**Hand-over after the visit: round robot vacuum mop**

The customer is a consumer brand that sells small home appliances and has them made under contract. Its buyers live in flats with hard floors and want a first robot that they can switch on and forget. It should sweep, vacuum and wipe with a damp cloth in one pass. They expect to sell 200,000 a year.

What they need:

- One button starts and stops everything. There is no app, remote or dock.
- It gets away from walls, chair legs and corners without help.
- It passes between chair legs 300 mm apart and under furniture with 80 mm of room.
- It weighs 600 g, the figure already on the carton.
- It travels at 0.15 m/s or more.
- It picks up dust, sand and crumbs, sweeps at least 10 mm beyond its own body along skirting boards, and wipes a strip at least 140 mm wide.
- It holds at least 350 ml of dirt and is emptied by hand without tools.
- The rating label says 3.7 V and 3 W. A charge lasts 1.5 hours.
- It charges within 2 hours from a 5 V, 1 A adapter, through the Micro-USB B lead that the brand packs with its other goods. The grip of that plug is up to 11 x 7 mm.
- The owner can change the battery with an ordinary screwdriver. A battery put in backwards must do nothing.
- The printed face on top is flat and round, with an unbroken edge and no scoops or handles.

It lives indoors, with hair, grit and a wet cloth close to everything underneath.

The maker is a contract manufacturer of household appliances. It has a tool room, plastics and sheet metal shops and assembly lines. Around it are the trade's usual suppliers of castings, turned and formed metal, springs, rubber, textiles, motors, batteries, electronics and packaging.

---

Heights are in mm above the floor. "Ahead" and "behind" are measured from the middle of the disc.

**1. What 3 W leaves for each job**

3 W at 3.7 V is 0.81 A. I give the fan 0.35 A and everything that moves on the floor 0.45 A. The worst cases are a steady run against about 0.5 N of drag, and a body blocked by furniture. The body is a disc 260 across and 70 high, so it has no corners to catch when it turns.

**2. Leaving a corner without a brain**

Two separately driven wheels would steer well. They would also need a second motor from the same 0.45 A, touch sensing and a controller to decide when to turn. I use one motor and a round turret 64 ahead, with two wheels fast on one axle. A vertical shaft drives the axle through bevel gears of 18 and 14 teeth, and the turret can swivel endlessly round that shaft.

- Running free, the tyres' grip holds the turret's heading.
- Blocked, the tyres slip and the bevel gears carry the turret round until a direction is free.
- The turret carries about 3.2 N. At a friction of 0.5, scrubbing takes 3.2 x 0.5 x 17.6 = 28 mN m, and the greased collar under the body adds about 4.
- The axle's ends are 2.5 thick. Each bends under 1.6 N x 4.6 mm, or 5 MPa.
- Two free idlers, 74 behind, carry the rear. No wire crosses the swivel.

**3. A reduction of 87 to 1 under a low deck**

Tyres of 28 need 121 rpm for 0.18 m/s, and a size 130 motor runs at about 10,500. Upright over the turret well, its 25 mm can and 9 mm shaft need 34, and only 29 is free below the deck. Upright beside the well it would fit, but several stages of spur gears would have to do what one worm does. So the motor lies flat, and a worm turns the drive upright: 44 x 43/17 x 14/18 = 87.

The price is friction. With a lead angle of 5.7 degrees and a friction of 0.15, the worm passes 0.38 of its power.

- Running: brushes and belts take 7 mN m at the countershaft and the wheels 4. (7 + 4)/(44 x 0.38) = 0.66 mN m, against a rated 0.7.
- Blocked: (32/2.53 + 7)/(44 x 0.38) = 1.2 mN m, against a stall torque of 3.7. It exceeds the rating, but only during the turn.

Both upright shafts bear in the two acetal halves of the gearbox, which therefore set the gears' centres.

**4. Bringing dirt from the walls to the slot**

Two side brushes of 54 radius stand 47 ahead and 174 apart. Straight to the side their tips reach 87 + 54 = 141, or 11 past the rim; at 152 apart they would only draw level with it. Diagonally ahead they reach 98.9 + 54 - 130 = 23 past it. They leave 66 unswept in the middle, which the 68 wide suction throat covers. Two equal gears on the gearbox make them turn opposite ways. A gear train across the 87 mm to each brush would jam on a tangle, so round belts drive them and can slip. Pulleys of 10 and 24 give about 100 rpm.

**5. Lifting crumbs with a small fan**

I expect about 1.1 l/s. A throat of 67.8 x 4 turns that into 4.1 m/s at its foot and nearly 5 at its narrower top. A flexible scraper stands behind the slot, its edge 1.5 above the floor.

The air rises into the bin, passes a flat filter and an outlet sealed with foam, and reaches a 60 mm impeller through a shallow duct. On edge, that impeller wouldn't fit in the 52 between tray and deck, so it lies flat under the button. The scroll's wall is moulded with the tray. The impeller is expected to use all of its motor's rated 0.8 mN m.

**6. A cloth that doesn't lift the wheels**

On a fixed pad, a thicker cloth would take weight off the tyres. Instead a plate floats on two posts, 1.6 up and 1.5 down. Two springs of 0.07 N/mm, compressed by 2.4, give 0.34 N. With the plate's own weight the cloth bears about 0.5 N. It is 162 x 49 and held by hook and loop.

**7. A plain top that still opens**

A hinge or scoop would break the outline. The lid rests on a rib 76 behind the middle, and a push on its rear edge rocks it. The front rises 192 x 4.5/40 = 22, enough for fingers. Below it the bin lifts out by two finger pockets in its cover.

**8. Battery, charging and wires**

- One 18650 cell of 1.5 Ah sits on the left behind a door with one screw. The door's hook stands 5 off its middle, clear of the left brush's well. A soft pouch cell would be poor in an owner's hands.
- Two shoulders, 8 apart, pass only the cell's 6.6 button. A reversed cell stays 0.4 off the plus contact. Should worn contacts close that gap, a transistor in the minus lead, right behind the cell's plug on the charge board, shuts off once that lead is 3 V above ground. A cell put in rightly lifts it by 4.2 - 2.5 = 1.7 V at most, a reversed one by at least 4.2 + 2.5 = 6.7 V during a charge. Without the adapter, a reversed cell gives the transistor no gate voltage.
- The charge board sits at the side socket and the switch board under the button, joined by a three-wire link. The motors are held off during a charge, which draws 0.9 A. The switch board ends a run once the cell has stayed below 3.3 V for a second.
- The cell's leads lie in a channel under the bin. The drive motor's leads run in forks along the right side, clear of the belts. Plugs are keyed.

**9. Materials and processes for 200,000 a year**

- Tray, shell, band, lid, button surround, grille, battery door, duct, scroll and turret covers, fan holder, mop plate, scraper strip and wheel hubs: moulded ABS, mostly 1.2 to 1.8 thick, with draft on the deep walls. Only the shell's side recess needs a slide there.
- Bin, bin cover, filter frame, impeller and brush hubs: moulded PP.
- Gears, gearbox, turret carrier and brush pulleys: moulded acetal. The worm wheel and bevel pinion are nylon, so that unlike plastics mesh in the drive to the wheels. The two lightly loaded gears that split the brush drive are both acetal.
- Tyres and scraper: moulded TPE. Button cap: moulded polycarbonate, lit by the run lamp.
- Four stepped shafts: cold-headed steel, knurled at their press fits.
- Filter, cloth and gasket: die cut. Mop springs: coiled stainless wire. Boards: FR4.
- Bought: motors, capacitors, cell, contacts, fuse, switch, connectors, belts, bristle tufts, hook and loop tape, idler pins, two M2 screws for the fan motor, and 41 tapping screws in two thread sizes.

**Order of assembly**

1. Tray upright: gearbox base, scraper and its strip, fan unit, scroll cover, duct, gasket.
2. Turned over: fan screws, cell contacts, turret carrier with its shaft, mop plate with its springs.
3. Upright on a nest: mop screws, output gear, countershaft, drive motor, gearbox cover, take-off gears, brush pulleys, belts.
4. Fuse, boards, plugs and grille, then the shell with band and button already on it.
5. Turned over: six shell screws, axle and turret cover, idlers, cell, door, brushes, cloth.
6. Upright: bin and lid.

For service, the cloth peels off. The cell, brushes and axle come out from below without opening the shell.

**Check against the brief**

| Target | Verdict |
|---|---|
| One button, no app, remote or dock | Met: one latching switch controls both motors |
| Escapes by itself | To be tested on several floors |
| 300 mm between chair legs | Met: 283 at most, from a brush tip to the far rim |
| 80 mm of height | Met: 70 |
| 600 g | Missed: about 680. Tray, shell with band, lid and bin make 447 of it. Their walls must lose at least 80, or 18%, and also what the drop sensors add; if that leaves them too weak, I ask the buyer: can the carton be changed? |
| 0.15 m/s | 0.18 at 3.7 V. At the cell's 2.9 V cut-off it would be about 0.13, so the run ends at 3.3 V: 0.13 + 0.05 x 0.4/0.8 = 0.155; with only 3% in hand, the speed there is to be tested |
| Dust, sand, crumbs | To be tested |
| 10 mm beyond the body | Met by the sum: 87 + 54 - 130 = 11 at the side, along a wall. The reach of the bent bristles is to be tested |
| 140 mm wiped | Met: 162 |
| 350 ml, emptied without tools | No tools, but the volume is missed: 400 fits below the cover, and only 120 is sure to stay. How much it keeps once dust lies over the inlet is to be tested. A light flap must shut the inlet when the fan stops; its hinge has to be worked out, and its drag on the air, and whether it opens again with dust on top, are to be tested |
| 3.7 V, 3 W | 0.8 A x 3.7 V = 2.96 W; to be tested |
| 1.5 hours | By 3.3 V, where the run ends, a cell has given roughly 90%: 1.5 x 0.9 = 1.35 Ah, or 1.7 h at 0.8 A; to be tested. A cell of 1.2 Ah would give only 1.35 h |
| Charge within 2 hours, 1 A adapter | Draws 0.9 A; 1.35/0.9 = 1.5 h plus the slow end of the charge, where 0.8 A would need 1.7 h plus that end; to be tested |
| Micro-USB plug, grip 11 x 7 | Met: relief 12 x 8 |
| Battery change, reversed cell | Change met: one screw. A reversed cell clears the plus contact by only 0.4, so the charge board also blocks reversed polarity, even while charging; both are to be tested, the gap with worn contacts |
| Plain top | Met: a flat lid with an unbroken edge; only the button and its ring stand above it, by 1 at most |
| Hair, grit and a wet cloth underneath | Not shown. A dish shields the turret's bearing, but the battery door, right beside the cloth, has no seal. One has to be worked out, and the underside tested with hair, grit and water |

Weak spots, all still open:

- The drive motor has only 6% in hand while running, and a worm friction of 0.17 instead of 0.15 would use that up. The running torque has to be measured; above 0.7 mN m, the motor or the worm must change.
- There is no drop sensor. At a stair the front wheels run off and the body should settle on its belly, which needs a test. Here the design must change: drop sensors round the tray's edge must stop the drive before a wheel runs off. Their range has to be worked out, and together with the run lamp they may draw only the 0.01 A that the label leaves beside the motors (3/3.7 - 0.8). The robot then waits at the edge to be fetched; I have yet to ask the buyer whether that will do for a robot to switch on and forget.
- Rice is too heavy for this air speed. If the buyer counts it among the crumbs, which I must ask, the fan or the throat has to change.
- Level dust reaches the mouth of the bin's inlet at about 120 ml. Above that, some can fall back when the fan stops, which the flap must prevent.
- The body settles on its wheels by an estimated 0.5 and more with creep, so the scraper's 1.5 gap shrinks. What is left has to be measured under lasting load, and the lip shortened if it rubs.
- The lid needs a push of about 8 N, and its front hook lets go with little to spare. Trials with moulded lids must show whether the bead needs a gentler slope.

The model that follows doesn't yet have the drop sensors, the flap, the battery door's seal or the lighter walls. I won't release it without the first three and a weight that matches the carton.

design.py (build123d, millimetres) builds the pieces and their assembly, and ends with product, the parts list, where each made piece names the folder of its shop programs. Its other words: bodies: what moves as one, the first standing still; joins: how the copies of a body hold; joints: a tree, each at 0 in the pose drawn; lifted: off the floor for this move; flexible: thin and springy; stops: copies that meet at the end of a range; couples: gears, screws, belts and cables; rolls: how it runs on the floor; springs: their two ends; cables: drawn only; order: each copy with the way it comes from, and how far; show: about six seconds of the product at work; along: threaded on before the wire is fixed; bends: pressed aside as the other moves; in_place: wound, tied or threaded where it sits; yearly: how many are made in a year; spec: the ratings, loads, sizes and flows of such a product; drives: what moves each axis. Part 1 of 3:

FILE: design.py
"""Round sweeping, vacuuming and mopping robot. Front is -y, right and left are as seen from the front; the large mouldings take their heights from the floor."""

import math

from build123d import *


# Moulding: walls and draft
WALL, THIN, RIB = 1.6, 1.4, 1.2
DRAFT, RIB_DRAFT, SHUT_DRAFT = 1, 0.6, 4
FAR = 400  # a cutter that runs past the whole body
LEAD_IN = (0.2, 0.5)  # at the mouth of a bore: across and deep

# Tapping screws: diameter, length, head diameter, head height; pilot, clearance hole and boss for each
SMALL_SCREW, SMALL_PILOT, SMALL_HOLE, SMALL_BOSS = (2.2, 6.5, 4.2, 1.8), 1.75, 2.6, 4.5
LARGE_SCREW, LARGE_PILOT, LARGE_HOLE, LARGE_BOSS = (2.6, 8, 4.9, 2.1), 2.05, 3, 5.4

# Outside
BODY_R, HEIGHT = 130, 70
TOP = 69  # rim and lid
BEVEL_Z, LAND_R, GROOVE_R, LID_R = 61, 125, 120, 116
SIDE_WALL = 1.8
BAND_Z, SEAM_Z = 19, 26  # lower edges of the front band and of the rear wall
SLOT_FRONT, SLOT_REAR = 6, 12  # the two rim slots lie between these y
FLOOR, FLOOR_R = 7, 119  # underside of the tray and its flat part
TRAY_R, SLOPE_Z = 129.3, 16.5
LIP_R, LIP_H = 127.8, 3  # the tray's lip inside band and shell
FLOOR_TOP = FLOOR + THIN
DECK = 62  # floor of the groove round the lid
DECK_R, DECK_UNDER = GROOVE_R + 1.4, DECK - WALL
BACKING_Y = SLOT_FRONT - 9  # front end of the wall behind each slot
RECESS_ANGLE, RECESS_Z, RECESS_L, RECESS_H, RECESS_DEPTH = 27, 35, 65, 10, 2
PORT_ANGLE, PORT_W, PORT_H = 17, 12, 8  # relief for a Micro-USB B plug
LAMP_ANGLE, LAMP_HOLE = 21.5, 2.5  # the red charge lamp shines through here
PLUNGER_W, CAP_FLANGE = 6, 0.8
RECESS_PAD = 1.3  # thickens the wall behind the recess
BUTTON_AT, SURROUND_D, CAP_D, DOME_D = (0, 78), 25, 13, 6
DOME_GROOVE = (0.5, 0.4)  # width and depth of the ring round the dome
SLOT_EDGE = 0.5  # radius on the outer edges of both slots
SURROUND_TOP, CAP_TOP, SURROUND_SCREW_R = 69.7, 69.3, 10

# Fastenings of shell, band and lid, and the exhaust grille
SHELL_SCREW_R, SHELL_SCREWS, SHELL_JOINT = 113, 6, 50
SHELL_TUBE_D, SHELL_TUBE_BORE = 7.9, 5.4
BAND_SCREW_R, BAND_SCREW_ANGLES = 123.6, (195, 245, 295, 345)
LID_HOOK_ANGLES, LID_HOOK_W, LID_BEAM_L = (30, 150, 270), 6, 18
LID_SKIRT_R, LID_BEAD, LID_BEAD_Z = LID_R - 1.5, 0.8, 64
LID_BARB = LID_BEAD + 0.1
LID_RAMP, LID_CREST = 25, 0.4  # the bead's holding side, in degrees from upright, and its land
LID_PIVOT_Y, LID_DIP = 76, 4.5  # push to open: 8 N behind the button rocks the lid on this line, and its front rises 22
LID_RIBS_X, LID_SPINE_X = 81, 20
GRILLE_W, GRILLE_TOP, GRILLE_LAP = 76, 38, 3.5
GRILLE_R = LIP_R - 2.9  # back of its flange
GRILLE_SLOTS, GRILLE_PITCH, GRILLE_SLOT = 17, 4, (2.2, 10)
GRILLE_FOOT = BAND_Z + LIP_H
GRILLE_Z = (GRILLE_FOOT + GRILLE_TOP) / 2

# Wheels and turret
TYRE_D, TYRE_W, TREADS, HUB_D, HUB_RIDGE = 28, 8, 28, 21, 0.6
AXLE_Z = TYRE_D / 2
AXLE_D, AXLE_END_D, AXLE_COLLAR, AXLE_L, TRACK, DRIVE_HUB_L = 3, 2.5, (4, 1.5), 42, 35.2, 8.8
TURRET_AT, WELL_D, WELL_Z = (0, -64), 54, 30
JOURNAL_D, JOURNAL_TOP, JOURNAL_BOSS = 8, 33.2, 11.4
CARRIER_W, CARRIER_L, CARRIER_CORNER = 26, 38, 6
CARRIER_ROOF, JOURNAL_Z, CARRIER_FLOOR = 23.1, 24.8, 7.2
CARRIER_D, CARRIER_TOP, TYRE_SLOT = 52, 27, (9, 23, 3)
CARRIER_SCREWS = ((5, -13), (-5, 13))
IDLERS_AT, IDLER_HUB_L = ((70.5, 74), (-70.5, 74)), 10.2
IDLER_PIN_D, IDLER_PIN_L = 2.5, 24  # ISO 2338
IDLER_POCKET_W, IDLER_POCKET_L = 11, 32
IDLER_THROAT, IDLER_THROAT_Z, IDLER_MOUTH = 1.9, 13.15, 3.3

# Gears: 44 x 43 / 17 x 14 / 18 = 87 to 1, so 10,500 rpm gives 121 rpm and 0.18 m/s
MODULE, PRESSURE_ANGLE, BACKLASH, SHIFT = 0.5, 20, 0.05, 0.2
WORM_WHEEL_TEETH, PINION_TEETH, OUTPUT_TEETH, TAKE_OFF_TEETH = 44, 17, 43, 24
BEVEL_MODULE, BEVEL_TEETH, BEVEL_PINION_TEETH, BEVEL_BACKLASH = 0.8, 18, 14, 0.08
WORM_D, WORM_START, WORM_L, WORM_HUB_L = 5, 2, 16, 4.5
WORM_LEAD = math.pi * MODULE
GEAR_Z, GEAR_FACE, GEAR_HUB_L = 35.5, 3, 7
SHAFT_CHAMFER, SHAFT_END_D = 0.3, 2.2  # turret shaft and countershaft step down to this, so that their upper gears stop on a shoulder
TURRET_SHAFT_D, TURRET_SHAFT_Z, TURRET_SHAFT_L, TURRET_SHAFT_HEAD = 3, 17.5, 32.5, (5.4, 1.3)
COUNTERSHAFT_D, COUNTERSHAFT_L, COUNTERSHAFT_FOOT = 3, 21.5, (3.8, 2.9)
GEAR_PIN_D, GEAR_PIN_L, GEAR_PIN_HEAD = 2, 13, (3.8, 1.1)
PRESS, LIGHT_PRESS = 0.05, 0.03  # on the plain size, which knurls stand 0.1 over; the light press is for ABS
PLAY, MOULDED_PLAY, END_PLAY = 0.15, 0.3, 0.2  # steel in plastic, plastic in plastic, along a shaft
BEVEL_BACK, BEVEL_TOE, BEVEL_HEEL = 8.2, 4.8, BEVEL_MODULE * BEVEL_TEETH / 2  # from the apex: the gear's back, the pinion's two ends
BEVEL_PINION_END = CARRIER_W / 2 - WALL - END_PLAY
REDUCTION = -WORM_WHEEL_TEETH * OUTPUT_TEETH / PINION_TEETH  # turns of the motor for one of the turret shaft
TAKE_OFF_X = MODULE * TAKE_OFF_TEETH / 2
COUNTER_Y = TURRET_AT[1] - math.sqrt((MODULE * (PINION_TEETH + OUTPUT_TEETH) / 2) ** 2 - TAKE_OFF_X**2)
COUNTER_AT, TAKE_OFF_AT = (TAKE_OFF_X, COUNTER_Y), (-TAKE_OFF_X, COUNTER_Y)
WORM_Y = COUNTER_Y - (MODULE * WORM_WHEEL_TEETH + WORM_D) / 2

# Motors: can diameter, flats, length, end cap, terminals, shaft length, boss diameter, boss height
DRIVE_MOTOR = (20.1, 15.1, 25, 5, 3, 9, 6.1, 1.6)  # size 130
FAN_MOTOR = (24.4, None, 12.3, 2.5, 2.5, 8, 6, 1.2)  # size 300
FAN_MOTOR_THREADS, MOTOR_SCREW = ((-8.5, 0), (8.5, 0)), (2, 3, 4, 1.6)  # two M2 holes in its face; ISO 7045, which enter the can by 1.6
MOTOR_SHAFT_D, TERMINAL_PLACE = 2, 0.33

# Gearbox
GEARBOX_Z = WELL_Z + WALL
GEARBOX_FLOOR = GEARBOX_Z + THIN
GEARBOX_TOP = GEARBOX_FLOOR + DRIVE_MOTOR[1]
WORM_Z = (GEARBOX_FLOOR + GEARBOX_TOP) / 2
GEAR_ROOM = (-12.6, -95.4, 18.1, -51.6)  # x0, y0, x1, y1
MOTOR_X = GEAR_ROOM[2] + WALL
GEARBOX_MOUNTS = ((-33.5, -64), (33.5, -64), (-4, -102))
GEARBOX_SCREWS = ((-18.5, -74), (42, -75.3), (12, -101.4))
WORM_WHEEL_HUB_L, TAKE_OFF_Z, TAKE_OFF_H = 10.7, 50.2, 7
GEAR_PIN_Z = TAKE_OFF_Z + TAKE_OFF_H + 2 * END_PLAY

# Brushes; drawn at a turn where only one tuft of each reaches past the rim
BRUSHES_AT, BRUSH_TURNS = ((87, -47), (-87, -47)), (-45, 191)  # at the side the tips pass the rim by 11
BRUSH_R, TUFTS, TUFT_D, TUFT_SPREAD = 54, 3, 2.4, 9
TUFT_DROOP, TUFT_LIFT = 12, 4.1  # angle of the holes, and how far the floor bends the tips up
BRUSH_HUB_D, BRUSH_HUB_Z, BRUSH_HUB_H, TUFT_Z, TUFT_DEPTH = 30, 3, 9, 5.6, 7
BRUSH_WELL_D, BRUSH_WELL_Z, TOWER_D, TOWER_TOP = 38, 17, 9.4, 50.5
SPINDLE_D, SPINDLE_FLATS, SPINDLE_TIP = 6, 4.6, 9
BELT_D, BELT_Z, SMALL_PULLEY_D, BRUSH_PULLEY_D, PULLEY_W = 1.5, 55.2, 10, 24, 4

# Air path
NOZZLE_AT, NOZZLE_W, NOZZLE_L, NOZZLE_Z, CHIMNEY_TOP = (0, -7.4), 70, 6.2, 3.2, 33
THROAT = (NOZZLE_W - 2.2, NOZZLE_L - 2.2, 1.6)  # 1.1 l/s rises through it at 4 to 5 m/s, which lifts sand and crumbs
SCRAPER_Y, SCRAPER_T, SCRAPER_Z, SCRAPER_FLANGE = -1.2, 1.2, 1.5, 12  # its edge runs just clear of the floor once the body has settled on its wheels
STRIP_SCREWS, STRIP_Z = ((-30, 5), (0, 5), (30, 5)), 14.2
BIN_W, BIN_FRONT, BIN_STEP, BIN_REAR, BIN_CORNER, BIN_WALL = 140, -31, 35, 60, 12, 1.2  # holds 400 ml to the cover
BIN_Z, SHELF_Z, BIN_FLANGE_Z, BIN_TOP, BIN_FLANGE = 18, 47, 57, 64, 2
BIN_EDGE = 3  # radius round its floor
BIN_L, BIN_Y = BIN_REAR - BIN_FRONT, (BIN_REAR + BIN_FRONT) / 2
BIN_RESTS, BIN_WELL_Z = ((-50, 28), (50, 28)), 55
BIN_WELL = (BIN_W + 10.2, BIN_L + 5.2, BIN_CORNER + 2.6)
GUARD_Z, GUARD_GAP, GUARD_REAR = 36, 56, 36  # the well's wall goes on down, between the bin and the belts and wires
BIN_CATCH_W, BIN_CATCH, BIN_CATCH_Z, BIN_SPRING_L = 12, 0.6, BIN_FLANGE_Z + BIN_WALL, 50
BIN_BARB_Z = BIN_FLANGE_Z - 0.25
BIN_HOOK_W, BIN_BARB_W, BIN_BARB, BIN_PLUG = 24, 12, 1, 3.5
FINGER_POCKET, FINGER_PITCH = (30, 15, 9), 23
OUTLET_AT, OUTLET = (0, 48), (40, 12, 2)
FILTER_AT, FILTER_CLOTH, FILTER_T, FILTER_SQUEEZE, FILTER_WINDOWS = (0, 46.6), (119, 20, 3), 2, 0.3, 3
FILTER_Z = SHELF_Z + BIN_WALL + 4
GASKET, GASKET_T = (48, 20, 6), 3  # soft open-cell foam, squeezed to 2 by the bin with about 2 N
FAN_AT, FAN_MOTOR_Z = (0, 75), 25.1
HOLDER_Z, HOLDER_TOP, HOLDER_FOOT_R, HOLDER_FOOT_ANGLES = 14, FAN_MOTOR_Z + THIN, 19, (60, 180, 300)
IMPELLER_D, IMPELLER_Z, IMPELLER_TOP, IMPELLER_T, BLADES, BLADE_SWEEP = 60, 19.5, 34, 1.1, 14, 24
IMPELLER_PLATE_D = 50  # outside this back plate a ring ties the blades' tops, so that they can't spread
SCROLL_R, SCROLL_STEP, TONGUE_ANGLE, SCROLL_TOP = 33, 2.5, 115, 35
SCROLL_X = SCROLL_R + 3 * SCROLL_STEP
SCROLL_SCREWS = ((-31.5, 51), (38.5, 52), (46.5, 100), (-33, 97))
INLET_D, GUARD_RIBS, LEAD_NOTCH_Y = 38, 7, 88
DUCT_W, DUCT_FRONT, DUCT_REAR, DUCT_CORNER, DUCT_TOP = 54, 38, 100, 6, 45
DUCT_Z, DUCT_SCREWS = SCROLL_TOP + WALL, ((-33, 74), (33, 74))

# Mop
CLOTH_AT, CLOTH, CLOTH_CORNER, CLOTH_T = (0, 32), (162, 49), 4, 2
PATCH, PATCH_T = (156, 20), 1
PATCHES_AT = [(0, CLOTH_AT[1] + side * 13) for side in (-1, 1)]
MOP_PLATE, MOP_PLATE_Z = (160, 47, 3), CLOTH_T + 2 * PATCH_T
MOP_PLATE_TOP = MOP_PLATE_Z + THIN
MOP_RISE, MOP_DROP = FLOOR - MOP_PLATE_TOP, 1.5  # the plate floats this far with the floor and the cloth's thickness
MOP_POSTS, MOP_SEAT_Z, MOP_SCREW_FLANGE = ((-48, 40), (48, 40)), 15, (7, 0.6)  # behind the middle, as the drag tips the plate forward
MOP_POST_TOP = MOP_SEAT_Z + THIN + MOP_DROP
MOP_SPRING_WIRE, MOP_SPRING_D, MOP_SPRING_COILS, MOP_SPRING_FREE = 0.35, 5.7, 12, 12  # 0.07 N/mm each: with the plate's weight the cloth bears 0.5 N
MOP_SPRING_L = MOP_SEAT_Z - MOP_PLATE_TOP

# Cell bay for an 18650
CELL_D, CELL_L, CELL_BUTTON = 18.4, 65, (6.6, 1.2)
CELL_Z = FLOOR_TOP + CELL_D / 2
BAY_AT, BAY_W, BAY_L, BAY_TOP = (-93, 16), 19.4, 72, 27.5
KEY_Y, KEY_GAP = CELL_L / 2 - CELL_BUTTON[1] + 0.1, 8  # shoulders that only the cell's button passes: reversed, it stays 0.4 off the plus leaf
SCOOP_X, SCOOP = -8.5, (26, 18, 7)  # room for a finger beside the cell
FUSE_L, FUSE_BODY = 25, (5, 15, 1)
DOOR_W, DOOR_FRONT, DOOR_REAR, DOOR_SLIDE, DOOR_SCREW_Y, DOOR_EAR = 23.6, -41.3, 37.5, 1.8, 43, 8
DOOR_HOOK_X, DOOR_HOOK_W, CONTACT_GROOVE, CONTACT_TAB_TOP = -5, 8, 1, 33  # the hook stands clear of the left brush's well

# Boards
BOARD_T = 1.6
SWITCH_BOARD, SWITCH_BOARD_Z = (-12, -14.5, 24, 19), 49  # x0, y0, x1, y1 about the switch
SWITCH_BOARD_SCREWS = ((7, -10.6), (-7, 11))
SWITCH_SOCKETS = ((17.5, -5.5, 2), (17.5, 3.5, 3), (17.5, 12.5, 2))  # x, y and pins: drive motor, link, fan
SWITCH_W, SWITCH_OUT, SWITCH_STEM, SWITCH_TRAVEL, SWITCH_PITCH, SWITCH_ROW, SWITCH_HOLE = 8, 12.5, (3, 2), 2.5, 2.54, 5, 0.9
CHARGE_BOARD_R, CHARGE_BOARD, CHARGE_BOARD_CORNER = 109, (33, 34), 6
CHARGE_BOARD_SCREWS = ((4, -12.5), (4, 12.5))
CHARGE_RIB_L = 14  # from each of the board's posts into the tray's wall
CHARGE_SOCKETS = ((-10, -5, 2), (-10, 5, 3))  # cell, link
USB_X, USB_H = CHARGE_BOARD[0] / 2 - 2.7, 2.5
CHARGE_BOARD_Z = RECESS_Z - USB_H / 2 - BOARD_T
SOCKET_PITCH, SOCKET_HOLE, PLUG_END, PLUG_Z = 2, 0.75, 7.8, 2.4  # JST PH
WIRE_D, WIRE_BEND = 1.2, 4.5
LOW_WIRE_Y, LOW_WIRE_Z = 19, 10.5  # the cell's leads lie in a channel under the bin
CHANNEL_L, CHANNEL_GAP, CHANNEL_TOP, CHANNEL_NIPS = 136, 3.4, 14.5, 4
HIGH_WIRE_X, HIGH_WIRE_Z, HIGH_FORKS = 96, 41, (-15, 62)  # the drive motor's leads, along the right side

UP = (Align.CENTER, Align.CENTER, Align.MIN)
DOWN = (Align.CENTER, Align.CENTER, Align.MAX)
CUT = Mode.SUBTRACT


def lean(height, draft=DRAFT):
    return abs(height) * math.tan(math.radians(draft))


def polar(r, angle, about=(0, 0)):
    return about[0] + r * math.cos(math.radians(angle)), about[1] + r * math.sin(math.radians(angle))


def skin_r(z):
    """Radius of the side wall at height z."""
    return BODY_R - lean(z - BAND_Z)


def shifted(points, by):
    return [(x + by[0], y + by[1]) for x, y in points]


SHELL_SCREWS_AT = [polar(SHELL_SCREW_R, 360 * k / SHELL_SCREWS) for k in range(SHELL_SCREWS)]
HOLDER_FEET = [polar(HOLDER_FOOT_R, angle) for angle in HOLDER_FOOT_ANGLES]
BAND_SCREWS_AT = [polar(BAND_SCREW_R, angle) for angle in BAND_SCREW_ANGLES]
LID_HOOKS = [Location(polar(LID_SKIRT_R - LID_BEAD - 0.2, angle), angle - 90) for angle in LID_HOOK_ANGLES]
BIN_CATCHES = [Location((0, BIN_REAR + BIN_FLANGE), 0), Location((0, BIN_FRONT - BIN_FLANGE), 180)]
SURROUND_SCREWS = ((-SURROUND_SCREW_R, 0), (SURROUND_SCREW_R, 0))
CHARGE_PLACE = Location((*polar(CHARGE_BOARD_R, PORT_ANGLE), CHARGE_BOARD_Z), PORT_ANGLE)
SWITCH_PLACE = Location((*BUTTON_AT, SWITCH_BOARD_Z))
CHARGE_POSTS = [tuple((CHARGE_PLACE * Pos(*at)).position)[:2] for at in CHARGE_BOARD_SCREWS]
STEM_TOP = SWITCH_BOARD_Z + BOARD_T + SWITCH_OUT


# Features that the pieces share; each acts on the piece being built, at the current locations


def pin(d, root, tip, mode=Mode.ADD, draft=DRAFT):
    """A round boss or core pin from height root to height tip, d across at its tip."""
    radii = (d / 2 + lean(tip - root, draft), d / 2)
    with Locations((0, 0, min(root, tip))):
        if draft:
            Cone(*(radii if tip > root else radii[::-1]), abs(tip - root), align=UP, mode=mode)
        else:
            Cylinder(d / 2, abs(tip - root), align=UP, mode=mode)


def hole(d, z0, z1):
    pin(d, z0, z1, CUT, 0)


def lead_in(d, mouth, way):
    """The chamfer at the mouth of a bore that runs on upward (way 1) or downward."""
    across, deep = LEAD_IN
    pin(d, mouth, mouth + way * deep, CUT, math.degrees(math.atan2(across, deep)))


def bore(d, mouth, end):
    """A hole for a shaft that enters at its mouth."""
    hole(d, mouth, end)
    lead_in(d, mouth, math.copysign(1, end - mouth))


def pilot(d, mouth, bottom):
    """The drafted hole that a tapping screw cuts into, d across half way down."""
    pin(d - lean(bottom - mouth, RIB_DRAFT), mouth, bottom, CUT, RIB_DRAFT)


def tapered(outline, root, tip, draft=DRAFT):
    """The outline, drawn at height root, extruded to height tip and narrowing by the draft."""
    face = outline.face()
    face = face if face.normal_at().Z > 0 else -face
    way = (0, 0, abs(tip - root))
    solid = Solid.extrude_taper(face, way, draft) if draft else Solid.extrude(face, way)
    return Pos(0, 0, root) * (solid if tip > root else solid.mirror(Plane.XY))


def grown(size, more):
    """Width, length and corner radius of an outline that lies so much further out."""
    return size[0] + 2 * more, size[1] + 2 * more, size[2] + more


def rounded(w, length, r=0):
    with BuildSketch() as outline:
        RectangleRounded(w, length, r) if r else Rectangle(w, length)
    return outline.sketch


def pad(w, length, r, root, tip, mode=Mode.ADD, draft=DRAFT):
    """A rib, block or pocket from height root to height tip, w by length at its root."""
    add(tapered(rounded(w, length, r), root, tip, draft), mode=mode)


def vault(w, length, root, tip, r, across, mode=Mode.ADD):
    """A drafted block whose two top edges along the given axis are rounded."""
    block = tapered(rounded(w, length), root, tip)
    add(block.fillet(r, block.edges().group_by(Axis.Z)[-1].filter_by(across)), mode=mode)


def turned(points, mode=Mode.ADD):
    """A section of (radius, height) points revolved about z."""
    with BuildSketch(Plane.XZ) as section:
        Polygon(*points, align=None)
    revolve(section.sketch, Axis.Z, mode=mode)


def prism_x(points, length, mode=Mode.ADD):
    """A section of (y, z) points, extruded along x to both sides."""
    with BuildSketch(Plane.YZ) as section:
        Polygon(*points, align=None)
    add(extrude(section.sketch, length / 2, both=True, mode=Mode.PRIVATE), mode=mode)


def screw_post(top):
    """A post on the tray for a large screw, cored from below."""
    pin(LARGE_BOSS, FLOOR_TOP, top, draft=RIB_DRAFT)
    pin(LARGE_BOSS - 2 * RIB, FLOOR, top - LARGE_SCREW[1], CUT, RIB_DRAFT)
    pilot(LARGE_PILOT, top, top - LARGE_SCREW[1])


# Body


def scroll_line():
    """Middle of the scroll's wall: from the grille to the tongue, round the impeller in three growing arcs, and back to the grille."""
    x, y = FAN_AT
    mouth_y = math.sqrt((GRILLE_R - 1.3) ** 2 - SCROLL_X**2)
    with BuildLine() as line:
        Line((-SCROLL_X, mouth_y), polar(SCROLL_R, TONGUE_ANGLE, FAN_AT))
        CenterArc(FAN_AT, SCROLL_R, TONGUE_ANGLE, 180 - TONGUE_ANGLE)
        CenterArc((x + SCROLL_STEP, y), SCROLL_R + SCROLL_STEP, 180, 90)
        CenterArc((x + SCROLL_STEP, y + SCROLL_STEP), SCROLL_R + 2 * SCROLL_STEP, 270, 90)
        Line((SCROLL_X, y + SCROLL_STEP), (SCROLL_X, mouth_y))
        fillet(line.vertices().sort_by_distance(polar(SCROLL_R, TONGUE_ANGLE, FAN_AT))[0], 2.5)
    return line.wire()


def idler_pin_way():
    """The way in for an idler's pin: two saddles that carry it, and a throat at each end that it snaps through."""
    saddle = IDLER_PIN_D / 2 + 0.03
    with BuildPart() as way:
        with BuildSketch(Plane.YZ):
            Polygon((-IDLER_MOUTH / 2, FLOOR), (IDLER_MOUTH / 2, FLOOR), (saddle, AXLE_Z), (-saddle, AXLE_Z), align=None)
            with Locations((0, AXLE_Z)):
                Circle(saddle)
        extrude(amount=IDLER_PIN_L, both=True)
        pad(IDLER_POCKET_W + 2 * WALL + 1.6, 4 * IDLER_MOUTH, 0, FLOOR, AXLE_Z + 2, Mode.INTERSECT, SHUT_DRAFT)
        prism_x([(-IDLER_MOUTH / 2, FLOOR), (IDLER_MOUTH / 2, FLOOR), (IDLER_THROAT / 2, IDLER_THROAT_Z), (-IDLER_THROAT / 2, IDLER_THROAT_Z)], 2 * IDLER_PIN_L)
        pad(IDLER_PIN_L + 1.2, 4 * IDLER_MOUTH, 0, FLOOR, AXLE_Z + 2, Mode.INTERSECT, SHUT_DRAFT)
    return way.part


def door_outline(more=0, slide=0):
    with BuildSketch() as outline:
        with Locations((0, (DOOR_FRONT + DOOR_REAR + slide) / 2)):
            RectangleRounded(DOOR_W + 2 * more, DOOR_REAR - DOOR_FRONT + slide + 2 * more, 2 + more)
        with Locations((0, DOOR_SCREW_Y + slide - DOOR_EAR / 2)):
            SlotCenterToCenter(DOOR_EAR, DOOR_EAR + 2 * more, rotation=90)
        w, length, r = grown(SCOOP, (DOOR_W - BAY_W) / 2 + more)
        with Locations((SCOOP_X, slide / 2)):
            RectangleRounded(w, length + slide, r)
    return outline.sketch


def cell_key():
    """The two shoulders at the plus end of the bay, each tied to the wall and ramped where the cell comes in."""
    foot, back = FLOOR_TOP + 1, BAY_L / 2 - CONTACT_GROOVE
    with BuildPart() as key:
        with Locations((0, (KEY_Y + back) / 2)), GridLocations(KEY_GAP + THIN, 0, 2, 1):
            pad(THIN, back - KEY_Y, 0, BAY_TOP, foot, draft=RIB_DRAFT)
        with Locations((0, back - THIN / 2)), GridLocations((BAY_W + KEY_GAP) / 2 + 0.5, 0, 2, 1):
            pad((BAY_W - KEY_GAP) / 2 + 0.5, THIN, 0, BAY_TOP, foot, draft=RIB_DRAFT)
        prism_x([(KEY_Y, foot), (KEY_Y + 2, foot), (KEY_Y, foot + 3.5)], BAY_W, CUT)
    return key.part


def make_base_tray():
    lip_in, slot_y = LIP_R - RIB, (SLOT_FRONT + SLOT_REAR) / 2
    with BuildSketch() as scroll:
        SlotArc(scroll_line(), WALL + 0.3)
    with BuildPart() as tray:
        # rear wall, broken for the exhaust grille
        turned([(lip_in, BAND_Z), (TRAY_R + 0.1, BAND_Z), (TRAY_R - 0.02, SEAM_Z), (LIP_R, SEAM_Z), (LIP_R - 0.05, SEAM_Z + LIP_H), (lip_in + 0.17, SEAM_Z + LIP_H), (lip_in + 0.05, BAND_Z + LIP_H)])
        with Locations((0, SLOT_REAR - FAR / 2)):
            pad(FAR, FAR, 0, SEAM_Z + LIP_H, BAND_Z, CUT)
            pad(FAR, FAR + 2 * WALL + 1, 0, SEAM_Z + LIP_H, SEAM_Z, CUT)
        with Locations((0, BODY_R)):
            pad(GRILLE_W + 0.8, 40, 0, SEAM_Z + LIP_H, BAND_Z, CUT)
        # fan scroll, the tabs behind the rim slots and the ribs that take the charging plug's push, trimmed to the sloping edge
        add(tapered(scroll.sketch, FLOOR_TOP, SCROLL_TOP, RIB_DRAFT))
        with Locations((SCROLL_X, LEAD_NOTCH_Y)):
            pad(6, 3.4, 0, SCROLL_TOP, SCROLL_TOP - 2.4, CUT)
        with Locations((DECK_R - 0.4, slot_y - 2), (0.4 - DECK_R, slot_y - 2)):
            pad(WALL, 14, 0, FLOOR_TOP, SEAM_Z - 0.2, draft=RIB_DRAFT)
        with Locations(*[Location(at, PORT_ANGLE) for at in CHARGE_POSTS]), Locations((CHARGE_RIB_L / 2, 0)):
            pad(CHARGE_RIB_L, THIN, 0, FLOOR_TOP, SEAM_Z, draft=RIB_DRAFT)
        turned([(FLOOR_R - 1, FLOOR), (BODY_R, FLOOR), (BODY_R, SLOPE_Z + 1.6)], CUT)
        # dish, with the lip that centres the band
        turned([(0, FLOOR), (FLOOR_R, FLOOR), (TRAY_R, SLOPE_Z), (TRAY_R + 0.1, BAND_Z), (LIP_R, BAND_Z), (LIP_R - 0.05, BAND_Z + LIP_H), (lip_in + 0.05, BAND_Z + LIP_H), (lip_in, BAND_Z), (lip_in - 0.05, SLOPE_Z - 0.4), (FLOOR_R - 0.6, FLOOR_TOP), (0, FLOOR_TOP)])
        with Locations((BODY_R, (SLOT_FRONT + SLOT_REAR - WALL) / 2 - 0.3), (-BODY_R, (SLOT_FRONT + SLOT_REAR - WALL) / 2 - 0.3)):
            pad(10, SLOT_REAR - SLOT_FRONT + WALL + 0.4, 0, BAND_Z + LIP_H, BAND_Z, CUT, 0)
        # tubes for the shell screws
        with Locations(*SHELL_SCREWS_AT):
            pin(SHELL_TUBE_D, FLOOR_TOP, SHELL_JOINT, draft=RIB_DRAFT)
            pin(SHELL_TUBE_BORE, FLOOR, SHELL_JOINT - WALL, CUT, RIB_DRAFT)
            hole(LARGE_HOLE, SHELL_JOINT - WALL, SHELL_JOINT)
        # turret well with the swivel bearing
        with Locations(TURRET_AT):
            pin(WELL_D + 2 * THIN, FLOOR_TOP, GEARBOX_Z)
            pin(WELL_D, FLOOR, WELL_Z, CUT)
            pin(JOURNAL_BOSS, WELL_Z, JOURNAL_Z)
            pin(JOURNAL_BOSS, GEARBOX_Z, JOURNAL_TOP, draft=0)
            pin(JOURNAL_D + MOULDED_PLAY, JOURNAL_Z, JOURNAL_TOP, CUT, RIB_DRAFT)
            lead_in(JOURNAL_D + MOULDED_PLAY + 0.1, JOURNAL_Z, 1)
        # brush wells and towers
        with Locations(*BRUSHES_AT):
            pin(BRUSH_WELL_D + 2 * THIN, FLOOR_TOP, BRUSH_WELL_Z + WALL)
            pin(BRUSH_WELL_D, FLOOR, BRUSH_WELL_Z, CUT)
            pin(TOWER_D, BRUSH_WELL_Z + WALL, TOWER_TOP, draft=RIB_DRAFT)
            pin(SPINDLE_D + MOULDED_PLAY, TOWER_TOP, BRUSH_WELL_Z, CUT, RIB_DRAFT)
        # collar for the bin's nozzle, rests for the bin, slit and bosses for the scraper
        with Locations(NOZZLE_AT):
            pad(*grown(THROAT, 3), FLOOR_TOP, BIN_Z, draft=RIB_DRAFT)
            pad(*grown(THROAT, 1.55), BIN_Z, FLOOR, CUT, RIB_DRAFT)
            pad(*grown(THROAT, 2.05), BIN_Z, BIN_Z - 1.2, CUT, 25)
        with Locations(*BIN_RESTS):
            pad(20, THIN, 0, FLOOR_TOP, BIN_Z, draft=RIB_DRAFT)
        with Locations((0, SCRAPER_Y)):
            pad(NOZZLE_W + 0.5, SCRAPER_T + 0.4, 0, FLOOR, FLOOR_TOP, CUT, 0)
        with Locations(*STRIP_SCREWS):
            pin(SMALL_BOSS, FLOOR_TOP, STRIP_Z)
            pilot(SMALL_PILOT, STRIP_Z, FLOOR_TOP)
        # sockets for the feet of the fan motor's holder
        with Locations(*shifted(HOLDER_FEET, FAN_AT)):
            pin(SMALL_BOSS + 2.4, FLOOR_TOP, FLOOR_TOP + 1.5, draft=0)
            pin(SMALL_BOSS + 0.3, FLOOR_TOP + 1.5, FLOOR_TOP, CUT, 3)
            hole(SMALL_HOLE, FLOOR, FLOOR_TOP)
        # idler pockets, snap fingers and end stops for the pins
        with Locations(*IDLERS_AT):
            vault(IDLER_POCKET_W + 2 * WALL + 0.4, IDLER_POCKET_L + 2 * WALL, FLOOR, WELL_Z + WALL, 14 + WALL, Axis.X)
            vault(IDLER_POCKET_W + 0.4, IDLER_POCKET_L, FLOOR, WELL_Z, 14, Axis.X, CUT)
            with GridLocations(IDLER_PIN_L - 3.5, 0, 2, 1):
                pad(3.4, IDLER_MOUTH + 1.6, 0, FLOOR_TOP, IDLER_THROAT_Z, draft=5)
            with GridLocations(IDLER_PIN_L + 3.2, 0, 2, 1):
                pad(RIB, 5, 0, FLOOR_TOP, AXLE_Z + 1.5)
            add(idler_pin_way(), mode=CUT)
        # cell bay, with a rebate for its door and grooves for the contacts
        with Locations(BAY_AT):
            add(tapered(door_outline(THIN + 0.2, DOOR_SLIDE), FLOOR_TOP, FLOOR_TOP + WALL, 0))
            vault(BAY_W + 2 * THIN + 0.6, BAY_L + 2 * THIN + 0.6, FLOOR_TOP, BAY_TOP + THIN, 6 + THIN, Axis.Y)
            with Locations((SCOOP_X, 0)):
                pad(*grown(SCOOP, THIN + 0.3), FLOOR_TOP, BAY_TOP + THIN)
                pad(*grown(SCOOP, 0.3), FLOOR_TOP, BAY_TOP, CUT)
            add(tapered(door_outline(0.2, DOOR_SLIDE), FLOOR, FLOOR_TOP, 0), mode=CUT)
            vault(BAY_W + 0.6, BAY_L + 0.6, FLOOR_TOP, BAY_TOP, 6, Axis.Y, CUT)
            with Locations((0, CONTACT_GROOVE + THIN / 2 - BAY_L / 2)), GridLocations(BAY_W - 1.6, 0, 2, 1):
                pad(3.6, THIN, 0, BAY_TOP - 2, FLOOR_TOP + 1, draft=RIB_DRAFT)
            add(cell_key())
            with Locations((0, BAY_L / 3), Location((0, BAY_L / 3), 90), (0, -BAY_L / 3)):  # raised plus and minus
                pad(6, 1, 0, BAY_TOP, BAY_TOP - 0.4, draft=0)
            with GridLocations(0, BAY_L - CONTACT_GROOVE - 0.3, 1, 2):
                pad(4, CONTACT_GROOVE + 0.2, 0, BAY_TOP, BAY_TOP + THIN, CUT, 0)
            with Locations((DOOR_HOOK_X, DOOR_FRONT + 1.5)):
                pad(DOOR_HOOK_W + 0.6, 3.4, 0, FLOOR_TOP, FLOOR_TOP + WALL, CUT, 0)
            with Locations((0, DOOR_SCREW_Y)):
                pin(SMALL_BOSS, FLOOR_TOP, FLOOR_TOP + SMALL_SCREW[1])
                pilot(SMALL_PILOT, FLOOR_TOP, FLOOR_TOP + SMALL_SCREW[1])
        # posts for gearbox, scroll cover and charge board
        for places, top in ((GEARBOX_MOUNTS, GEARBOX_Z), (SCROLL_SCREWS, SCROLL_TOP), (CHARGE_POSTS, CHARGE_BOARD_Z)):
            with Locations(*places):
                screw_post(top)
        # cups for the mop plate's posts and springs
        with Locations(*MOP_POSTS):
            pin(MOP_SPRING_D + 0.8 + 2 * THIN, FLOOR_TOP, MOP_SEAT_Z + THIN)
            pin(MOP_SPRING_D + 0.8, FLOOR, MOP_SEAT_Z, CUT)
            hole(SMALL_BOSS + 0.5, MOP_SEAT_Z, MOP_SEAT_Z + THIN)
        # channel with nips that grip the cell's leads, and forks that keep the drive's leads clear of bin and belts
        with Locations((0, LOW_WIRE_Y)):
            with GridLocations(0, CHANNEL_GAP + RIB, 1, 2):
                pad(CHANNEL_L, RIB, 0, FLOOR_TOP, CHANNEL_TOP, draft=RIB_DRAFT)
            with GridLocations((CHANNEL_L - 8) / (CHANNEL_NIPS - 1), 2 * WIRE_D + RIB - 0.1, CHANNEL_NIPS, 2):
                pad(RIB, RIB, 0, FLOOR_TOP, CHANNEL_TOP - 1, draft=RIB_DRAFT)
        with Locations(*[(HIGH_WIRE_X, y) for y in HIGH_FORKS]):
            pad(8, 2, 0, FLOOR_TOP, HIGH_WIRE_Z + 3, draft=RIB_DRAFT)
            pad(2 * WIRE_D + 1.4, 4, 0, HIGH_WIRE_Z + 3, HIGH_WIRE_Z - 1, CUT)
    return tray.part


def rim(end, foot, bosses=()):
    """The bevelled rim and side wall behind y = end, down to height foot, with a wall across each end."""
    with BuildPart() as room:
        turned([(DECK_R - 2, foot - 1), (skin_r(foot - 1) - SIDE_WALL, foot - 1), (skin_r(BEVEL_Z) - SIDE_WALL, BEVEL_Z - 0.4), (LAND_R - 1, TOP - WALL), (DECK_R + 0.2, TOP - WALL), (DECK_R + 0.1, DECK), (DECK_R + 0.1, DECK - 1), (DECK_R - 2, DECK - 1)])
        with Locations((0, end + WALL - FAR / 2)):
            pad(FAR, FAR, 0, TOP, foot - 1, CUT, RIB_DRAFT)
        for at in bosses:
            with Locations(at):
                pin(SMALL_BOSS + 0.3, TOP, DECK, CUT)
    with BuildPart() as wall:
        turned([(GROOVE_R - 0.12, DECK), (GROOVE_R, TOP), (LAND_R, TOP), (skin_r(BEVEL_Z), BEVEL_Z), (skin_r(foot), foot), (DECK_R - 0.5, foot), (DECK_R - 0.5, DECK)])
        fillet([e for e in wall.edges().filter_by(GeomType.CIRCLE) if e.center().Z > TOP - 0.1], 0.6)
        with Locations((0, end - FAR / 2)):
            pad(FAR, FAR, 0, TOP, foot, CUT, RIB_DRAFT)
        ends = [face for face in wall.faces() if abs(face.center().Y - end) < 1]
        fillet([e for face in ends for e in face.edges() if abs(e.center().X) > GROOVE_R and e.center().Z > foot + 1], SLOT_EDGE)
        add(room.part, mode=CUT)
    return wall.part


def band_core():
    """The cone that clears the band's end walls off the shell."""
    with BuildPart() as core:
        pin(2 * DECK_R + 0.8, BAND_Z, DECK, draft=3)
    return core.part


def make_front_band():
    with BuildPart() as band:
        add(rim(-SLOT_FRONT, BAND_Z, [(-x, -y) for x, y in BAND_SCREWS_AT]), rotation=(0, 0, 180))
        add(band_core(), mode=CUT)
        with Locations(*BAND_SCREWS_AT):
            pilot(SMALL_PILOT, DECK, TOP - WALL)
    return band.part


def side_opening():
    """The long recess in the right rear wall, with the plug's relief and the lamp's window."""
    outward = Plane(origin=(*polar(BODY_R + 20, RECESS_ANGLE), RECESS_Z), x_dir=(*polar(1, RECESS_ANGLE + 90), 0), z_dir=(*polar(-1, RECESS_ANGLE), 0))
    along = lambda angle: BODY_R * math.sin(math.radians(angle - RECESS_ANGLE))
    with BuildPart() as opening:
        add(outward * tapered(rounded(RECESS_L + 0.8, RECESS_H + 0.8, RECESS_H / 2 + 0.3), 0, 35))
        pin(2 * (skin_r(TOP) - RECESS_DEPTH), BAND_Z, TOP, CUT)
        add(outward * Pos(along(PORT_ANGLE) + 0.6, 0) * tapered(rounded(PORT_W + 0.8, PORT_H + 0.8, 2.4), 0, 35))
        add(outward * Pos(along(LAMP_ANGLE), 0) * Solid.make_cylinder(LAMP_HOLE / 2, 35))
        pin(2 * (skin_r(TOP) - SIDE_WALL - RECESS_PAD), BAND_Z, TOP, CUT)
    return opening.part


def grille_notch():
    with BuildPart() as notch:
        with Locations((0, BODY_R + 10)):
            pad(GRILLE_W + 0.4 + 2 * lean(GRILLE_TOP - SEAM_Z, SHUT_DRAFT), 50, 0, SEAM_Z, GRILLE_TOP, draft=SHUT_DRAFT)
    return notch.part


def shell_front():
    """All that lies under the deck ahead of the walls behind the slots."""
    with BuildPart() as front:
        with Locations((0, BACKING_Y - FAR / 2)):
            pad(FAR, FAR, 0, SEAM_Z, DECK_UNDER, draft=SHUT_DRAFT)
    return front.part


def bin_well():
    with BuildPart() as well:
        with Locations((0, BIN_Y)):
            pad(*BIN_WELL, DECK, BIN_WELL_Z)
    return well.part


def bin_guard():
    """The well's lower wall round both front corners; it is open where the gearbox stands and the front catch springs."""
    with BuildPart() as guard:
        with Locations((0, BIN_Y)):
            pad(*grown(BIN_WELL, THIN + 0.05), BIN_WELL_Z, GUARD_Z, draft=RIB_DRAFT)
            pad(*grown(BIN_WELL, lean(BIN_WELL_Z - GUARD_Z, RIB_DRAFT) + 0.05), GUARD_Z, BIN_WELL_Z, CUT, RIB_DRAFT)
        pad(GUARD_GAP, FAR, 0, GUARD_Z, BIN_WELL_Z, CUT)
        with Locations((0, GUARD_REAR + FAR / 2)):
            pad(FAR, FAR, 0, GUARD_Z, BIN_WELL_Z, CUT)
    return guard.part


def make_upper_shell():
    with BuildPart() as recess_pad:
        turned([(skin_r(z) - depth, z) for depth, z in ((1, SEAM_Z + LIP_H + 0.2), (1, BEVEL_Z), (SIDE_WALL + RECESS_PAD, TOP - 5), (SIDE_WALL + RECESS_PAD, SEAM_Z + LIP_H + 0.2))])
        with Locations(Location(polar(BODY_R, RECESS_ANGLE), RECESS_ANGLE)):
            pad(40, RECESS_L + 4, 0, TOP, SEAM_Z, Mode.INTERSECT)
    with BuildPart() as shell:
        # the dark walls behind the two slots
        turned([(DECK_R, DECK), (DECK_R + lean(DECK - SEAM_Z), SEAM_Z), (DECK_R + lean(DECK - SEAM_Z) - WALL, SEAM_Z), (DECK_R - WALL, DECK)])
        with Locations((0, SLOT_REAR + 1 + FAR / 2)):
            pad(FAR, FAR, 0, SEAM_Z, DECK, CUT)
        add(shell_front(), mode=CUT)
        # rear rim and deck, with ears for the band
        add(rim(SLOT_REAR, SEAM_Z))
        pin(2 * DECK_R, DECK_UNDER, DECK, draft=0)
        with BuildSketch(Plane.XY.offset(DECK_UNDER)):
            Circle(DECK_R + 0.1)
            with Locations((0, SLOT_REAR + 0.5)):
                Rectangle(FAR, FAR, align=(Align.CENTER, Align.MIN), mode=Mode.INTERSECT)
            with Locations(*[Location(at, angle) for at, angle in zip(BAND_SCREWS_AT, BAND_SCREW_ANGLES)]), Locations((-2, 0)):
                RectangleRounded(10.4, 9, 2)
        extrude(amount=WALL)
        with Locations(*BAND_SCREWS_AT):
            hole(SMALL_HOLE, DECK_UNDER, DECK)
        add(recess_pad.part)
        add(side_opening(), mode=CUT)
        add(grille_notch(), mode=CUT)
        # well for the bin
        with Locations((0, BIN_Y)):
            pad(*grown(BIN_WELL, WALL), DECK_UNDER, BIN_WELL_Z)
        add(bin_well(), mode=CUT)
        add(bin_guard())
        # two ramped catches hold the bin's flange down against the gasket; a slit behind each lets the well's wall spring
        with Locations(*BIN_CATCHES):
            crest = BIN_CATCH_Z + BIN_CATCH
            prism_x([(0.9, BIN_WELL_Z), (0.45, BIN_WELL_Z), (0.4, BIN_CATCH_Z - 0.4), (-BIN_CATCH, crest), (-BIN_CATCH, crest + 0.3), (0.9, DECK - 0.1)], BIN_CATCH_W)
            with Locations((0, 2.8)):
                pad(BIN_SPRING_L, 1.2, 0, DECK_UNDER, DECK, CUT, 0)
        with Locations(BUTTON_AT):
            hole(CAP_D, DECK_UNDER, DECK)
            with Locations(*SURROUND_SCREWS):
                hole(SMALL_HOLE, DECK_UNDER, DECK)
        with Locations(*BRUSHES_AT):  # these back the pulleys while a brush is screwed on
            pad(TOWER_D, RIB, 0, DECK_UNDER, BELT_Z + PULLEY_W / 2 + 3 * END_PLAY)
        with Locations(*SHELL_SCREWS_AT):
            pin(LARGE_BOSS, DECK_UNDER, SHELL_JOINT)
            pilot(LARGE_PILOT, SHELL_JOINT, DECK_UNDER)
        # the lid's hooks, each at the free end of a beam that is slit out of the deck
        with Locations(*LID_HOOKS):
            with Locations((LID_BEAM_L / 2 - LID_HOOK_W / 2 - 0.6, -0.9)):
                pad(LID_BEAM_L + 1.2, 4.2, 0, DECK_UNDER, DECK, CUT, 0)
                with Locations((0.6, 0)):
                    pad(LID_BEAM_L, 1.8, 0, DECK_UNDER, DECK, draft=0)
            prism_x([(-1.8, DECK), (0, DECK), (0, LID_BEAD_Z), (LID_BARB, LID_BEAD_Z + LID_BARB), (LID_BARB, LID_BEAD_Z + LID_BARB + 0.3), (-0.3, TOP - WALL - 0.4), (-1.7, TOP - WALL - 0.4)], LID_HOOK_W)
    return shell.part


def lid_relief():
    """The wedge that is left free under the lid behind its pivot, so that it can rock."""
    with BuildPart() as relief:
        prism_x([(LID_PIVOT_Y, DECK), (2 * LID_R - LID_PIVOT_Y, DECK), (2 * LID_R - LID_PIVOT_Y, DECK + 2 * LID_DIP)], FAR)
    return relief.part


def make_lid():
    """It is flush and has no grip: a push on its rear edge frees the front hook and tips the front edge up for the fingers."""
    under, bead_r, tube_r = TOP - WALL, LID_SKIRT_R - LID_BEAD, SURROUND_D / 2 + 1.8
    bead_top = LID_BEAD_Z + LID_BARB
    crest = bead_top - LID_BEAD / math.tan(math.radians(LID_RAMP))
    over_bin, reach = BIN_TOP + BIN_WALL + 0.5, lambda offset: math.sqrt((bead_r - 2) ** 2 - offset**2)
    with BuildPart() as lid:
        turned([(0, TOP), (LID_R - 0.12, TOP), (LID_R, DECK), (LID_SKIRT_R + 0.2, DECK), (bead_r, crest - LID_CREST), (bead_r, crest), (LID_SKIRT_R, bead_top), (LID_SKIRT_R - 0.05, under), (0, under)])
        fillet(lid.edges().group_by(Axis.Z)[-1], 0.6)
        with Locations(BUTTON_AT):
            pin(2 * tube_r, under, DECK + 2.5)
            pin(SURROUND_D + 1, DECK + 2.5, TOP, CUT)
        # ribs: the pivot, two beside the bin, and two spines that also come down on the bin when a hand leans on the lid
        with Locations((0, LID_PIVOT_Y - RIB / 2)), GridLocations(LID_RIBS_X + LID_SPINE_X, 0, 2, 1):
            pad(LID_RIBS_X - LID_SPINE_X, RIB, 0, under, DECK, draft=RIB_DRAFT)
        with GridLocations(2 * LID_RIBS_X, 0, 2, 1):
            pad(RIB, 2 * reach(LID_RIBS_X), 0, under, DECK + 0.5, draft=RIB_DRAFT)
        with GridLocations(2 * LID_SPINE_X, 0, 2, 1):
            pad(RIB, 2 * reach(LID_SPINE_X), 0, under, DECK, draft=RIB_DRAFT)
        with Locations((0, BIN_Y)):
            pad(4 * LID_SPINE_X, BIN_L + 6, 0, DECK, over_bin, CUT, SHUT_DRAFT)
        add(lid_relief(), mode=CUT)
    return lid.part


def make_button_surround():
    with BuildPart() as surround:
        r, mouth, under = SURROUND_D / 2, CAP_D / 2 + 0.25, SURROUND_TOP - THIN
        guide, ledge = mouth + CAP_FLANGE, CAP_TOP - 2.4  # the cap's flange slides in this tube, and stops under its ledge
        turned([(mouth, SURROUND_TOP), (r - 0.14, SURROUND_TOP), (r, DECK), (r - RIB, DECK), (r - RIB - 0.12, under), (guide + RIB, under), (guide + RIB - 0.1, DECK), (guide + 0.06, DECK), (guide, ledge), (mouth, ledge)])
        fillet(surround.edges().group_by(Axis.Z)[-1], 0.4)
        with Locations(*SURROUND_SCREWS):
            pin(SMALL_BOSS - 0.1, under, DECK)
            pilot(SMALL_PILOT, DECK, under - 0.5)
    return surround.part


def make_button_cap():
    with BuildPart() as cap:
        r, under, flange = CAP_D / 2, CAP_TOP - THIN, CAP_TOP - 2.9
        turned([(0, CAP_TOP), (r - 0.04, CAP_TOP), (r, flange), (r + CAP_FLANGE, flange), (r + CAP_FLANGE, flange - 1.1), (r - RIB, flange - 1.1), (r - RIB - 0.04, under), (0, under)])
        fillet(cap.edges().group_by(Axis.Z)[-1], 0.3)
        with Locations((0, r + 1.3)):  # a flat on the flange keeps the gate off the guide
            pad(CAP_D, 2, 0, flange - 1.1, flange, CUT, 0)
        dome_z = CAP_TOP - DOME_GROOVE[1]
        pin(DOME_D + 2 * DOME_GROOVE[0], CAP_TOP, dome_z, CUT, 10)
        with BuildSketch(Plane.XZ):
            with BuildLine():
                Polyline((0, HEIGHT), (0, dome_z), (DOME_D / 2, dome_z))
                TangentArc((0, HEIGHT), (DOME_D / 2, dome_z), tangent=(1, 0))
            make_face()
        revolve(axis=Axis.Z)
        # ribbed plunger that rests on the switch's stem
        for w, length in ((PLUNGER_W, RIB), (RIB, PLUNGER_W)):
            pad(w, length, 0, under, STEM_TOP)
    return cap.part


def grille_drum(r):
    """A cylinder about the body's axis, in the grille's own frame: y up, z outward."""
    return Solid.make_cylinder(r, FAR, Plane.XZ.offset(-FAR / 2))


def make_exhaust_grille():
    high, face_r = GRILLE_TOP - GRILLE_FOOT - 0.2, skin_r(GRILLE_TOP) - 0.2
    inner, outer = GRILLE_R - 12, BODY_R + 1
    with BuildPart() as hollow:
        pad(GRILLE_W - 2 * THIN, high - 2 * THIN, 1, inner, outer)
        add(grille_drum(face_r - THIN), mode=Mode.INTERSECT)
    with BuildPart() as flange:
        pad(GRILLE_W + 2 * GRILLE_LAP, high + 6, 2, inner, outer)
        add(grille_drum(GRILLE_R + THIN), mode=Mode.INTERSECT)
    with BuildPart() as grille:
        pad(GRILLE_W + 0.2, high + 0.3, 2, inner, outer)
        add(grille_drum(face_r), mode=Mode.INTERSECT)
        add(flange.part)
        add(grille_drum(GRILLE_R), mode=CUT)
        add(hollow.part, mode=CUT)
        with GridLocations(GRILLE_PITCH, 0, GRILLE_SLOTS, 1):
            pad(*GRILLE_SLOT, 1, inner, outer, CUT, 0)
    return grille.part

def make_battery_door():
    with BuildPart() as door:
        add(tapered(door_outline(), FLOOR, FLOOR_TOP, 0))
        with Locations((0, DOOR_SCREW_Y)):
            hole(SMALL_HOLE, FLOOR, FLOOR_TOP)
        over = FLOOR_TOP + WALL + 0.1
        with Locations((DOOR_HOOK_X, 0)):
            prism_x([(DOOR_FRONT + y, z) for y, z in ((0, FLOOR_TOP), (RIB, FLOOR_TOP), (RIB, over + RIB), (-1.5, over + RIB), (-1.5, over), (0, over))], DOOR_HOOK_W)
    return door.part


# Air path


def bin_body(inset, top):
    """The bin's outside, or with inset the room in it: deep in front, a shallow shelf over the duct."""
    with BuildPart() as body:
        more = lean(top - BIN_FLANGE_Z, RIB_DRAFT) - inset
        with Locations((0, BIN_Y)):
            pad(BIN_W + 2 * more, BIN_L + 2 * more, BIN_CORNER + more, top, BIN_Z + inset, draft=RIB_DRAFT)
        with Locations((0, BIN_STEP - inset - 0.4 + FAR / 2)):
            pad(FAR, FAR, 0, BIN_Z, SHELF_Z + inset, CUT, RIB_DRAFT)
        fillet(body.edges().group_by(Axis.Z)[0], BIN_EDGE - inset)
    return body.part


def make_dust_bin():
    floor, shelf = BIN_Z + BIN_WALL, SHELF_Z + BIN_WALL
    with BuildPart() as dust_bin:
        add(bin_body(0, BIN_FLANGE_Z))
        with Locations((0, BIN_Y)):
            pad(BIN_W + 2 * BIN_FLANGE, BIN_L + 2 * BIN_FLANGE, BIN_CORNER + BIN_FLANGE, BIN_FLANGE_Z, BIN_FLANGE_Z + BIN_WALL, draft=0)
            pad(BIN_W + 0.2, BIN_L + 0.2, BIN_CORNER + 0.1, BIN_FLANGE_Z, BIN_TOP, draft=RIB_DRAFT)
        add(bin_body(BIN_WALL, BIN_TOP), mode=CUT)
        # the nozzle goes on inside as a chimney, so that dust can't fall back
        with Locations(NOZZLE_AT):
            pad(*grown(THROAT, 1.25), BIN_Z, NOZZLE_Z, draft=RIB_DRAFT)
            pad(*grown(THROAT, 1.05), floor, CHIMNEY_TOP, draft=RIB_DRAFT)
            pad(*THROAT, NOZZLE_Z, CHIMNEY_TOP, CUT, RIB_DRAFT)
        with Locations(OUTLET_AT):
            pad(*OUTLET, SHELF_Z, shelf, CUT, 0)
        # the filter lies on a rim, and on a rib that runs its length across the outlet
        with Locations(FILTER_AT):
            pad(*grown(FILTER_CLOTH, 0.2), shelf, FILTER_Z)
            pad(*grown(FILTER_CLOTH, -1.1), FILTER_Z, shelf, CUT)
            pad(FILTER_CLOTH[0] - 12, BIN_WALL, 0, SHELF_Z, FILTER_Z)
    return dust_bin.part


def bin_hook_window():
    """The window over a hook's barb, about the hook's inner face."""
    with BuildPart() as window:
        prism_x([(0, BIN_BARB_Z), (0.45, BIN_TOP + BIN_WALL), (-BIN_BARB - 0.9, BIN_TOP + BIN_WALL), (-BIN_BARB - 0.4, BIN_BARB_Z)], 2 * BIN_BARB_W)
        pad(BIN_BARB_W + 1.5, BIN_BARB_W, 0, BIN_TOP + BIN_WALL, BIN_FLANGE_Z - 1, Mode.INTERSECT, SHUT_DRAFT)
    return window.part


BIN_HOOKS = [Location((side * (BIN_W / 2 + BIN_FLANGE + 0.1), BIN_Y), -90 * side) for side in (1, -1)]


def make_bin_cover():
    top, deep, plug = BIN_TOP + BIN_WALL, BIN_TOP + BIN_WALL - FINGER_POCKET[2], (BIN_W, BIN_L, BIN_CORNER)
    with BuildPart() as cover:
        with Locations((0, BIN_Y)):
            pad(*grown(plug, -BIN_WALL - 0.1), BIN_TOP, BIN_TOP - BIN_PLUG)
            pad(*grown(plug, -2 * BIN_WALL), BIN_TOP - BIN_PLUG, BIN_TOP, CUT)
            pad(BIN_W + 8, BIN_L + 2, BIN_CORNER + 1, BIN_TOP, top, draft=0)
            with GridLocations(0, FINGER_PITCH, 1, 2):  # finger pockets to lift the bin by, each in a deep rib that carries the pull to the hooks
                pad(BIN_W - 3 * BIN_WALL, BIN_WALL, 0, BIN_TOP, deep - BIN_WALL, draft=RIB_DRAFT)
                pad(FINGER_POCKET[0] + 2 * BIN_WALL, FINGER_POCKET[1] + 2 * BIN_WALL, 5 + BIN_WALL, BIN_TOP, deep - BIN_WALL, draft=3)
                pad(*FINGER_POCKET[:2], 5, top, deep, CUT, 3)
        # each hook is twice as wide as its barb, and roots in the cover on both sides of the window
        with Locations(*BIN_HOOKS):
            tip = BIN_BARB_Z - 3.4
            with Locations((0, 0.85)):
                pad(BIN_HOOK_W, 1.7, 0, BIN_TOP, tip, draft=1.5)
            prism_x([(0.2, BIN_TOP), (1, BIN_TOP), (1, tip), (0.3, tip), (-BIN_BARB, BIN_BARB_Z - 0.6), (-BIN_BARB, BIN_BARB_Z), (0, BIN_BARB_Z)], BIN_BARB_W)
            add(bin_hook_window(), mode=CUT)
    return cover.part


def make_filter():
    with BuildPart() as cloth:
        with BuildSketch():
            RectangleRounded(*FILTER_CLOTH)
        extrude(amount=FILTER_T)
    return cloth.part


def make_filter_frame():
    """It is pushed over the bin's rim and clamps the filter's edge all round; its two grips end just under the cover."""
    foot, under, pitch = SHELF_Z + BIN_WALL, FILTER_Z + FILTER_T - FILTER_SQUEEZE, (FILTER_CLOTH[0] - 0.6) / FILTER_WINDOWS
    skirt = grown(FILTER_CLOTH, 0.16)
    with BuildPart() as frame:
        pad(*grown(skirt, BIN_WALL), foot, under + BIN_WALL)
        pad(*skirt, foot, under, CUT)
        pad(*grown(skirt, 0.3), foot, foot + 0.8, CUT, 25)
        with GridLocations(pitch, 0, FILTER_WINDOWS, 1):
            pad(pitch - 2, FILTER_CLOTH[1] - 2.6, 1.8, under, under + BIN_WALL, CUT, 0)
        with GridLocations(pitch, 0, FILTER_WINDOWS - 1, 1):
            pad(BIN_WALL, 12, 0, under + BIN_WALL, BIN_TOP - 0.4)
    return frame.part


def make_bin_gasket():
    with BuildPart() as gasket:
        with BuildSketch():
            RectangleRounded(*GASKET)
            RectangleRounded(*OUTLET, mode=CUT)
        extrude(amount=GASKET_T)
    return gasket.part


def make_scraper_lip():
    with BuildPart() as lip:
        with Locations((0, SCRAPER_Y - SCRAPER_T / 2 + SCRAPER_FLANGE / 2)):
            pad(NOZZLE_W, SCRAPER_FLANGE, 0, FLOOR_TOP, FLOOR_TOP + WALL, draft=0)
        with Locations((0, SCRAPER_Y)):
            pad(NOZZLE_W, SCRAPER_T, 0, FLOOR_TOP, SCRAPER_Z)
        with Locations(*STRIP_SCREWS):
            hole(SMALL_BOSS + 0.4, FLOOR_TOP, FLOOR_TOP + WALL)
    return lip.part
